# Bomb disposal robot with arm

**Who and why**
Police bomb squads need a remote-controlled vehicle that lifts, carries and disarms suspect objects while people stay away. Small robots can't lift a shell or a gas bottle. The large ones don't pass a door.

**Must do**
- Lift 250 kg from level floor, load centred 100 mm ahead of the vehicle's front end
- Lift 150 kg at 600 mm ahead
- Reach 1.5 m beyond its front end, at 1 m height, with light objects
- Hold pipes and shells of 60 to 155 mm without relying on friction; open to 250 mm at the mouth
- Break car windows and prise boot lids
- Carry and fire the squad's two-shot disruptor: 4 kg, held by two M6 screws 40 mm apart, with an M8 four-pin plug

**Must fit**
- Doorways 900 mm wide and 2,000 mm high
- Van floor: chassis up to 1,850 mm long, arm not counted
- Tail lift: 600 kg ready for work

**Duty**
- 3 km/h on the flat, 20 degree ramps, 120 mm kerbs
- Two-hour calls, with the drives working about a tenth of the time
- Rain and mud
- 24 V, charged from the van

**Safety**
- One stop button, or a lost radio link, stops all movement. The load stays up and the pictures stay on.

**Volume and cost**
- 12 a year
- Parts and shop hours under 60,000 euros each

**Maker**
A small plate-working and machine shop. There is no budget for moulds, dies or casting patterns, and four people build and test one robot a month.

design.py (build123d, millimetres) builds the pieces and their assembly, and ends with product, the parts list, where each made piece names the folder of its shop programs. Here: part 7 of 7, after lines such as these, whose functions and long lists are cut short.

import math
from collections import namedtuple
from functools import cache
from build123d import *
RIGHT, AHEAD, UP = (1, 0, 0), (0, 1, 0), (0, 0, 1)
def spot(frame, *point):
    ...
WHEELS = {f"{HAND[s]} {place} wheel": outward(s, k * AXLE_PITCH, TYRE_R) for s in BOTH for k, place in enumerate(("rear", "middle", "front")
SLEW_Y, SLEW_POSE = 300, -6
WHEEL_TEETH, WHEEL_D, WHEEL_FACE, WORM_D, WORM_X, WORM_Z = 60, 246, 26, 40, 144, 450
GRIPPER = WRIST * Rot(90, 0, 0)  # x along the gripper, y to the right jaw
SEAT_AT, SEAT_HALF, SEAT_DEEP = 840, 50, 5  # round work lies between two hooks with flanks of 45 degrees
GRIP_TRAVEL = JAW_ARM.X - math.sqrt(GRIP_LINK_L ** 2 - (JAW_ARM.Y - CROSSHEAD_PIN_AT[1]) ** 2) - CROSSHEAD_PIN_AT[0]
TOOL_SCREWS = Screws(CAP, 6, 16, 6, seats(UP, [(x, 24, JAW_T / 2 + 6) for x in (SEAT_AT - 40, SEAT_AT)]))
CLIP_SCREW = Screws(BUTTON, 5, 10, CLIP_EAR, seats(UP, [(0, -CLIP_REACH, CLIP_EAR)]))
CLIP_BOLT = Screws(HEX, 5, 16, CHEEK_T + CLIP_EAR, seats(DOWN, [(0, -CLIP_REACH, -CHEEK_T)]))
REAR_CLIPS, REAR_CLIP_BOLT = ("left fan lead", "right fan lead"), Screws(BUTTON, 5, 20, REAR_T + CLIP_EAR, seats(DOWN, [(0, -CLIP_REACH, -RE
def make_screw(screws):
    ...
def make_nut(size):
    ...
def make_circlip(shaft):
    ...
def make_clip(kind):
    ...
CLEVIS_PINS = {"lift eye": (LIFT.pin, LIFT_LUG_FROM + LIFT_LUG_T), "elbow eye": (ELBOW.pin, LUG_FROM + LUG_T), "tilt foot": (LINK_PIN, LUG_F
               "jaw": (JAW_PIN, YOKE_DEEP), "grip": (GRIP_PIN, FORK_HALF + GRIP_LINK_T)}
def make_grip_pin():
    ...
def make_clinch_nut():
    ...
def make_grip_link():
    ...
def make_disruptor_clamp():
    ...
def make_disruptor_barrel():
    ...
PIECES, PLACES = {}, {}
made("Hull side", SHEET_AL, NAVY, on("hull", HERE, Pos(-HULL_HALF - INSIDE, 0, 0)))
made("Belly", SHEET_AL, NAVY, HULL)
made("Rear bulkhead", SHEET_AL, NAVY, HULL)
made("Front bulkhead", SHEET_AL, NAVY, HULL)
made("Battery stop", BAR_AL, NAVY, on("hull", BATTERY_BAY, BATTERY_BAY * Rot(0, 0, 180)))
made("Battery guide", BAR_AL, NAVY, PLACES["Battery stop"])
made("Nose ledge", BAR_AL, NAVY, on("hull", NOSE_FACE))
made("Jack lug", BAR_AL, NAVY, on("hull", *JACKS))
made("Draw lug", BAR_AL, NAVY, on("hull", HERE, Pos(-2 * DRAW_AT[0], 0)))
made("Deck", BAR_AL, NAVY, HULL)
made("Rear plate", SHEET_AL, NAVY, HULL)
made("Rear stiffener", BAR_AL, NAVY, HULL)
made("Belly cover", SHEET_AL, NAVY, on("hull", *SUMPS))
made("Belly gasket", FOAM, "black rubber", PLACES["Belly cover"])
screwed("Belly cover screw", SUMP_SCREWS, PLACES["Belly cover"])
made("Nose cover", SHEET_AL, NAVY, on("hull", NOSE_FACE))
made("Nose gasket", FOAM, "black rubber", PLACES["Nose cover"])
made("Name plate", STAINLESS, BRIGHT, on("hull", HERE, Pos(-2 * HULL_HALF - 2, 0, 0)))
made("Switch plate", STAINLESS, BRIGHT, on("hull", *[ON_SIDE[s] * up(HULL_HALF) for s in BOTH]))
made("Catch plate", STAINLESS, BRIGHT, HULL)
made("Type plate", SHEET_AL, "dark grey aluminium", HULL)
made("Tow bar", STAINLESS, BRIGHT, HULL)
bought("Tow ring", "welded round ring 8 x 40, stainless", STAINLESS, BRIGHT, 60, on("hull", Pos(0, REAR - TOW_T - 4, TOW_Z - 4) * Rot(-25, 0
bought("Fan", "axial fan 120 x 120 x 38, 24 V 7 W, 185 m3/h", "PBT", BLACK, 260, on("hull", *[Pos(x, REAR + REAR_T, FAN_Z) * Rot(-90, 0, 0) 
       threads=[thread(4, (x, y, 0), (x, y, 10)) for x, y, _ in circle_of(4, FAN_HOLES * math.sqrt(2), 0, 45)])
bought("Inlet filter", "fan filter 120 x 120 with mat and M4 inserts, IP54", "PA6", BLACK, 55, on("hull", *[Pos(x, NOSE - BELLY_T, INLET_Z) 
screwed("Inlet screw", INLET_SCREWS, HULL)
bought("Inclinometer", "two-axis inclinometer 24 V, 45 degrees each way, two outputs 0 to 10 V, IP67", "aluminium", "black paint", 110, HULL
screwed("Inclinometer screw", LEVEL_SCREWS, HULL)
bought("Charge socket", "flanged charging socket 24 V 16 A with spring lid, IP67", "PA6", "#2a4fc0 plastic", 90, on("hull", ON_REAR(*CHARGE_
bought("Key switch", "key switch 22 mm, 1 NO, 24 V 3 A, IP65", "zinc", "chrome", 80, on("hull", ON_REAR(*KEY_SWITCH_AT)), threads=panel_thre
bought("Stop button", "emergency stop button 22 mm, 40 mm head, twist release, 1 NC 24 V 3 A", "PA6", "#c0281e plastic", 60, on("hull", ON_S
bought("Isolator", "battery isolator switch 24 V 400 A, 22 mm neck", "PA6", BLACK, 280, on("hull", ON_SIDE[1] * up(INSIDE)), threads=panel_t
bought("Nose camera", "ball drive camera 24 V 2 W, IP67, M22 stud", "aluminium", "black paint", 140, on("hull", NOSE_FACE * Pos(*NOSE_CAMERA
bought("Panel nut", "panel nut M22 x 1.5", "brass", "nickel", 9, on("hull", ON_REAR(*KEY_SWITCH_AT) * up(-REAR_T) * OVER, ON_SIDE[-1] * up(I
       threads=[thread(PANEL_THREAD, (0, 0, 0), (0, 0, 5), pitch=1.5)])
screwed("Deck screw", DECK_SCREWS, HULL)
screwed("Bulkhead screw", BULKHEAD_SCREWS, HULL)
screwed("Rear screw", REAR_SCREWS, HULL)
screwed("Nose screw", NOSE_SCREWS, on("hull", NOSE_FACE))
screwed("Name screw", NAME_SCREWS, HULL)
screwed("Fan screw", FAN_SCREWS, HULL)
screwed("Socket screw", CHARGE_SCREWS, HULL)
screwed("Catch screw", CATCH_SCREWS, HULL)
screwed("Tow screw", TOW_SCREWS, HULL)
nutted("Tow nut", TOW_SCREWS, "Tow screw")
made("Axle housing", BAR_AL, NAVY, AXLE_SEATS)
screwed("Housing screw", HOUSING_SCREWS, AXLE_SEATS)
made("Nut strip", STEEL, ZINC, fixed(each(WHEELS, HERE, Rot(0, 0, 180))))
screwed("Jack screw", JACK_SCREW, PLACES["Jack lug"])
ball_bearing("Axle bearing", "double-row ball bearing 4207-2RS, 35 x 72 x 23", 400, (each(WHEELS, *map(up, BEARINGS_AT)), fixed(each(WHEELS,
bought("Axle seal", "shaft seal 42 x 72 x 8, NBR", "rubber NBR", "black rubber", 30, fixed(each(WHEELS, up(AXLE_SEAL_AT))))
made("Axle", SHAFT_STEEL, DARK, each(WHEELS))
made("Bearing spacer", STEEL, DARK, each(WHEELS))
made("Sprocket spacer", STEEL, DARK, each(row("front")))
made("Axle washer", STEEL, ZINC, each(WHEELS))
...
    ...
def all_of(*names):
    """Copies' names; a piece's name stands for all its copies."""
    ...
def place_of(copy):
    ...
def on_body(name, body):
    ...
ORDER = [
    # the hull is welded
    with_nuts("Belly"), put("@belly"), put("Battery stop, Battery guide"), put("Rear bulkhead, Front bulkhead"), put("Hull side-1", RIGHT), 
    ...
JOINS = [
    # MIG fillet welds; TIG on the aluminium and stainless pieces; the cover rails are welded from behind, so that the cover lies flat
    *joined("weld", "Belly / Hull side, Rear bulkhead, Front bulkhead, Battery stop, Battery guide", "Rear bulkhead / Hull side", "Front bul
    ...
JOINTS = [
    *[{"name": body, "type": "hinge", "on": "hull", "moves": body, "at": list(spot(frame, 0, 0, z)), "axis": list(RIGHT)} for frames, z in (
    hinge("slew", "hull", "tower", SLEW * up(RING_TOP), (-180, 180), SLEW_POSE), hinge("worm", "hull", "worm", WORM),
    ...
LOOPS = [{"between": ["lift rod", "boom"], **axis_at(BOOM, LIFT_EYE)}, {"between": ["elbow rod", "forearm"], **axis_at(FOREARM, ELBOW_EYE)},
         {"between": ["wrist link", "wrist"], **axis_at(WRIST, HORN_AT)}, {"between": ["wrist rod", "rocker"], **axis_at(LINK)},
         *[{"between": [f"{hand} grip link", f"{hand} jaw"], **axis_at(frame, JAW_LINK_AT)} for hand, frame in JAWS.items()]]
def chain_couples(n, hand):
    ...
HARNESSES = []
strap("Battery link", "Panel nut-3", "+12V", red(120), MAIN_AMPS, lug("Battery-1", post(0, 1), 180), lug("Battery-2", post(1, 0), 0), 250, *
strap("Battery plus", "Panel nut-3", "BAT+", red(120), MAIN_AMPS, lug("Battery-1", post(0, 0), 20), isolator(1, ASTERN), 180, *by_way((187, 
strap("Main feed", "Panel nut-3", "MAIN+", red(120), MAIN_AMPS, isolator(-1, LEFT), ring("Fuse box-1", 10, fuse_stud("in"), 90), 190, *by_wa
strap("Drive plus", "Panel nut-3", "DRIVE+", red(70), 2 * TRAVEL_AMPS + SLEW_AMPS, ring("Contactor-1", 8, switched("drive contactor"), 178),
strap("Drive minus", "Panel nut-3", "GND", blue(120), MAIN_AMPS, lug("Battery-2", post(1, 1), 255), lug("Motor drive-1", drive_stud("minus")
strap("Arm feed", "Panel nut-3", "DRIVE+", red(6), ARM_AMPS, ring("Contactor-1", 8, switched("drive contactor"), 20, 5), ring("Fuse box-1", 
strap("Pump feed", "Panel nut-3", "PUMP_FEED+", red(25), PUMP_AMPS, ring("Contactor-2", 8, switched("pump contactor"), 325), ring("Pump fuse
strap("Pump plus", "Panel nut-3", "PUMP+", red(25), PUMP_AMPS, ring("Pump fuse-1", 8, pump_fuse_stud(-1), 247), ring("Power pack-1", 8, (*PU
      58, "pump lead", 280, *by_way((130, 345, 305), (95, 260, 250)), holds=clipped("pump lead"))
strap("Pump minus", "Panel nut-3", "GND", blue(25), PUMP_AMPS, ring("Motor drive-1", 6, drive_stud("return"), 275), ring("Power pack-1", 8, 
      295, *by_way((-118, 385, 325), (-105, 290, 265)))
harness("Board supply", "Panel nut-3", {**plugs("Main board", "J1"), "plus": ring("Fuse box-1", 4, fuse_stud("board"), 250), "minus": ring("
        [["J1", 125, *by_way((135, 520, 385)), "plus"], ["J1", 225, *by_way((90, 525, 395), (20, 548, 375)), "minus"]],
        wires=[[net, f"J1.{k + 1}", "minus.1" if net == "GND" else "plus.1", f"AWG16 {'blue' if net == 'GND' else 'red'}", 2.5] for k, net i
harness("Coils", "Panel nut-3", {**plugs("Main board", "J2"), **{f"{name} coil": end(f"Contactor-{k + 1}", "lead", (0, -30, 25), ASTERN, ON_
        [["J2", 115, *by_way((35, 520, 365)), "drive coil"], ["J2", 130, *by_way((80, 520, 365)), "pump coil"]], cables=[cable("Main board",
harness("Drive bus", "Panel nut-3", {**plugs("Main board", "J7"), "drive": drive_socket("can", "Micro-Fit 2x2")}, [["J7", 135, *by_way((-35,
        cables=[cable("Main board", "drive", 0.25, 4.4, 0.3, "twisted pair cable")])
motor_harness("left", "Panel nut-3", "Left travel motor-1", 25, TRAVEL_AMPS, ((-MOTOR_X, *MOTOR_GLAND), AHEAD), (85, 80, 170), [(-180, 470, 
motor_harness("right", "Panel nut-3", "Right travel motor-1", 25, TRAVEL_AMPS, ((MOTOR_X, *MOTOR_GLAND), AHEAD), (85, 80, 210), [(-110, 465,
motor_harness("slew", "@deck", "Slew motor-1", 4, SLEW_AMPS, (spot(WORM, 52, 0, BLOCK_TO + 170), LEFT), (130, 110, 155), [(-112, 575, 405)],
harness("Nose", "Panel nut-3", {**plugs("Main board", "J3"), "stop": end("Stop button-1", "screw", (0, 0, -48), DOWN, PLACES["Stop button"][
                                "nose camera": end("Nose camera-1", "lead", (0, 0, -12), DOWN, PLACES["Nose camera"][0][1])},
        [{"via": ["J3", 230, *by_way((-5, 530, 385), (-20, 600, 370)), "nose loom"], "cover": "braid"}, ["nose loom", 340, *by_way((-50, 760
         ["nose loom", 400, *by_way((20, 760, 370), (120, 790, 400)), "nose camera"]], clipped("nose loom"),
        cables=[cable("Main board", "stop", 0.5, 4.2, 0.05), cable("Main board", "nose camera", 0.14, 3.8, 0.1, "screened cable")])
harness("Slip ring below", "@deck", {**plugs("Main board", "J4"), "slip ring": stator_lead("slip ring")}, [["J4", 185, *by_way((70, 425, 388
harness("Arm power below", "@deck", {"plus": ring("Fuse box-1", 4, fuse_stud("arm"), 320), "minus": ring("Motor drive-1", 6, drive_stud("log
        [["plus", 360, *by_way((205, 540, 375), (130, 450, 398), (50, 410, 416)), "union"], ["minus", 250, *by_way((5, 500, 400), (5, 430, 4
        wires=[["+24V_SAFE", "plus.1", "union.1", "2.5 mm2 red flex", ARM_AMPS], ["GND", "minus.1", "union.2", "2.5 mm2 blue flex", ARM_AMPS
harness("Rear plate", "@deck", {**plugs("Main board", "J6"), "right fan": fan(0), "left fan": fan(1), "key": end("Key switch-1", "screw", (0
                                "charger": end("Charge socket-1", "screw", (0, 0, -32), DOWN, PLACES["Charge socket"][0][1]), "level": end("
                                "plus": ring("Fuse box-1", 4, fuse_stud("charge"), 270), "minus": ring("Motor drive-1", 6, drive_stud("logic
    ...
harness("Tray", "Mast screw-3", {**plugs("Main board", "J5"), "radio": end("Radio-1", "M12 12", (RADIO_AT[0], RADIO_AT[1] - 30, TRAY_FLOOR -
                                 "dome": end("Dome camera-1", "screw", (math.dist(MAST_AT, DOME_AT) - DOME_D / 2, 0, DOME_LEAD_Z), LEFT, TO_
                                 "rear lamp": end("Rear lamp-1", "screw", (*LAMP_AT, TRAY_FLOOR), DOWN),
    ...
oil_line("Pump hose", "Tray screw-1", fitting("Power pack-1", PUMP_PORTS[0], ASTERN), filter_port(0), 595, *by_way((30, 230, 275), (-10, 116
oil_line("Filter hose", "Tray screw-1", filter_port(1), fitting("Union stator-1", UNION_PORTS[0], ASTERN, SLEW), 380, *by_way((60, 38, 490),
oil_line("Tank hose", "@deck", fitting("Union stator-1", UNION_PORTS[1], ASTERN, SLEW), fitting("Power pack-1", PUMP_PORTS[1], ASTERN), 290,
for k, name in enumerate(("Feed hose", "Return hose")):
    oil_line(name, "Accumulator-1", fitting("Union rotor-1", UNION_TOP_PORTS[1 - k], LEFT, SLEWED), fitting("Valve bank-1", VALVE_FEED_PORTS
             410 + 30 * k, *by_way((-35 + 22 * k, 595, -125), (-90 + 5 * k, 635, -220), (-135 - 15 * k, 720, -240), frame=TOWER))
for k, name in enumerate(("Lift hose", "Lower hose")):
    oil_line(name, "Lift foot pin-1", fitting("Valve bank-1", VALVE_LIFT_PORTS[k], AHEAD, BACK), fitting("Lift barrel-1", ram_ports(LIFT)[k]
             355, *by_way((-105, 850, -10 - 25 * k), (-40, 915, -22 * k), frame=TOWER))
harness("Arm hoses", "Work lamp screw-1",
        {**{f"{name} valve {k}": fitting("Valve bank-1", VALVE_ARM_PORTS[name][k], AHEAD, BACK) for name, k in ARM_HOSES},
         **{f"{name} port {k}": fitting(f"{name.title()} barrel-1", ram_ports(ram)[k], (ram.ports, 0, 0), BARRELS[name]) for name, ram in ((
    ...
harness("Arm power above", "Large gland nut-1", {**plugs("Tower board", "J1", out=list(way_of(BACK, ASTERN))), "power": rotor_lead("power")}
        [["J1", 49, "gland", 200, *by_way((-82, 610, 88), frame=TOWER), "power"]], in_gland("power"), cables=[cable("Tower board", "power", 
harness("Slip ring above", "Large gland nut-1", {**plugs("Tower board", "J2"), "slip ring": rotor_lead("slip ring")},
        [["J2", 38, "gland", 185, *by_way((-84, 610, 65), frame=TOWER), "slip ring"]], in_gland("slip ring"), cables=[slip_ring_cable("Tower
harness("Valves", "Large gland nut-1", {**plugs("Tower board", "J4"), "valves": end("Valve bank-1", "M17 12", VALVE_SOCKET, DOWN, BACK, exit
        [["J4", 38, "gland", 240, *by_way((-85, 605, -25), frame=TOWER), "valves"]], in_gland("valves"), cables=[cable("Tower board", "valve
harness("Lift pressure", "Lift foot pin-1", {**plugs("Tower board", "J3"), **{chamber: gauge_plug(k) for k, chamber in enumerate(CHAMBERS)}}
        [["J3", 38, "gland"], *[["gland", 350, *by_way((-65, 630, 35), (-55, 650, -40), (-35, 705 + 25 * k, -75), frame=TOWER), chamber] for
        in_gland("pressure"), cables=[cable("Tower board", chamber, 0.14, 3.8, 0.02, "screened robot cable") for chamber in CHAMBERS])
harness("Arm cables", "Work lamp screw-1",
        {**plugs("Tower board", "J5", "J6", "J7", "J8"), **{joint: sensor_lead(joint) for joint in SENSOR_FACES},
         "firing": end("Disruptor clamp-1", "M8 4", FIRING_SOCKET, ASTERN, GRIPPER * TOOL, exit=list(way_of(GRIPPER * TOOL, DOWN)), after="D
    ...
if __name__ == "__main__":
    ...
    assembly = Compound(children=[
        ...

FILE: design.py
        *copies("Grip link", make_grip_link()),  # Grip link
        *copies("Grip pin", make_grip_pin()),  # Grip pin
        *copies("Grip circlip", make_circlip(CLEVIS_PINS["grip"][0])),  # Grip circlip
        *copies("Disruptor clamp", make_disruptor_clamp()),  # Disruptor clamp
        *copies("Disruptor barrel", make_disruptor_barrel()),  # Disruptor barrel
        *copies("Disruptor screw", make_screw(TOOL_SCREWS)),  # Disruptor screw
        *copies("Trunk clip", make_clip("Trunk clip")),  # Trunk clip
        *copies("Hose clip", make_clip("Hose clip")),  # Hose clip
        *copies("Cable clip", make_clip("Cable clip")),  # Cable clip
        *copies("Tall clip", make_clip("Tall clip")),  # Tall clip
        *copies("Main clip", make_clip("Main clip")),  # Main clip
        *copies("Loom clip", make_clip("Loom clip")),  # Loom clip
        *copies("Lead clip", make_clip("Lead clip")),  # Lead clip
        *copies("Small clip", make_clip("Small clip")),  # Small clip
        *copies("Lead grip", make_clip("Lead grip")),  # Lead grip
        *copies("Sensor clip", make_clip("Sensor clip")),  # Sensor clip
        *copies("Clip screw", make_screw(CLIP_SCREW)),  # Clip screw
        *copies("Clip bolt", make_screw(CLIP_BOLT)),  # Clip bolt
        *copies("Clip nut", make_nut(CLIP_BOLT.size)),  # Clip nut
        *copies("Rear clip bolt", make_screw(REAR_CLIP_BOLT)),  # Rear clip bolt
        *copies("Rear clip nut", make_nut(5)),  # Rear clip nut
        *copies("Clinch nut", make_clinch_nut()),  # Clinch nut
    ])

    product = {
        "name": "AUNAV bomb-disposal robot",
        "yearly": 12,

        "pieces": PIECES,
        "bodies": {body: [copy for copy in all_of(*PLACES) if place_of(copy)[0] == body] for body in ["hull"] + [joint["moves"] for joint in JOINTS]},
        "joins": JOINS,
        "joints": JOINTS,  # each range is the joint's own; the controller keeps the arm off the hull and the mast, and the gripper off the boom and the tower
        "loops": LOOPS,
        "couples": [*chain_couples(1, "right"), *chain_couples(2, "left"), {"follows": "worm", "drive": "slew", "ratio": -WHEEL_TEETH, "between": ["Worm-1", "Slew inner ring-1"], "unit": True}],
        "rolls": {"along": list(AHEAD), "wheels": [[body, *on_body("Tyre", body)] for body in WHEELS]},
        # cylinders: rated is the lift at 160 bar on the shortest lever, peak the lift at 180 bar on the longest; the wrist pushes down with 140 bar at most
        # their brakes are counterbalance and pilot check valves
        "drives": [{"joint": "right rear wheel", "by": ["Right travel motor-1", "Travel shaft-1"], "rated": 450, "peak": 600, "speed": 240, "brake": True},
                   {"joint": "left rear wheel", "by": ["Left travel motor-1", "Travel shaft-2"], "rated": 450, "peak": 600, "speed": 240, "brake": True},
                   {"joint": "slew", "by": ["Slew motor-1", "Slew motor output-1"], "rated": 800, "peak": 1200, "speed": 15, "brake": True},
                   {"joint": "shoulder", "by": ["Lift barrel-1", "Lift rod-1"], "rated": 4500, "peak": 9000, "speed": 8, "brake": True},
                   {"joint": "elbow", "by": ["Elbow barrel-1", "Elbow rod-1"], "rated": 2100, "peak": 4750, "speed": 12, "brake": True},
                   {"joint": "wrist", "by": ["Wrist barrel-1", "Wrist rod-1"], "rated": 1090, "peak": 2550, "speed": 15, "brake": True},
                   {"joint": "roll wrist", "by": ["Roll motor-1", "Roll motor output-1"], "rated": 150, "peak": 200, "speed": 30, "brake": True},
                   {"joint": "grip", "by": ["Grip barrel-1", "Grip rod-1"], "rated": 30000, "peak": 33900, "speed": 5, "brake": True}],
        # 250 kg within 1,300 of the slew axis and 150 kg within 1,850, ahead and with the gripper hanging; the narrow track bears far less to the side.
        # Load limiter: the lift cylinder's two pressures and the three arm angles give the load and its reach, the union's encoder and the inclinometer its place over the tyres.
        # Below a factor of 1.3 against tipping the controller stops slew, travel and every move outward; only moves that bring the load back are left.
        "tools": [{"on": "Yoke-1", "at": list(spot(GRIPPER, SEAT_AT, 0)), "payload_kg": 250}],
        "harnesses": HARNESSES,  # the oil runs in hoses and bought units, whose passages are not drawn
        "order": ORDER,
        "show": [{"move": {"roll": 300, "slew": -SLEW_POSE, "shoulder": 10, "grip": GRIP_TRAVEL}, "seconds": 1.2},
                 {"move": {"shoulder": -10, "elbow": 6, "wrist": 0, "roll wrist": 90}, "seconds": 1.2},
                 {"move": {"grip": 8}, "seconds": 0.6},
                 {"move": {"shoulder": 35, "elbow": -60, "wrist": 17, "roll wrist": 0}, "seconds": 1.4},
                 {"move": {"slew": 70, "wrist": 60, "roll": 0}, "seconds": 1.2},
                 {"move": {"slew": 0, "shoulder": 0, "elbow": 0, "wrist": 0, "grip": 0}, "seconds": 1.4}],
        "spec": {"grams": 444000, "volts": 24},
    }
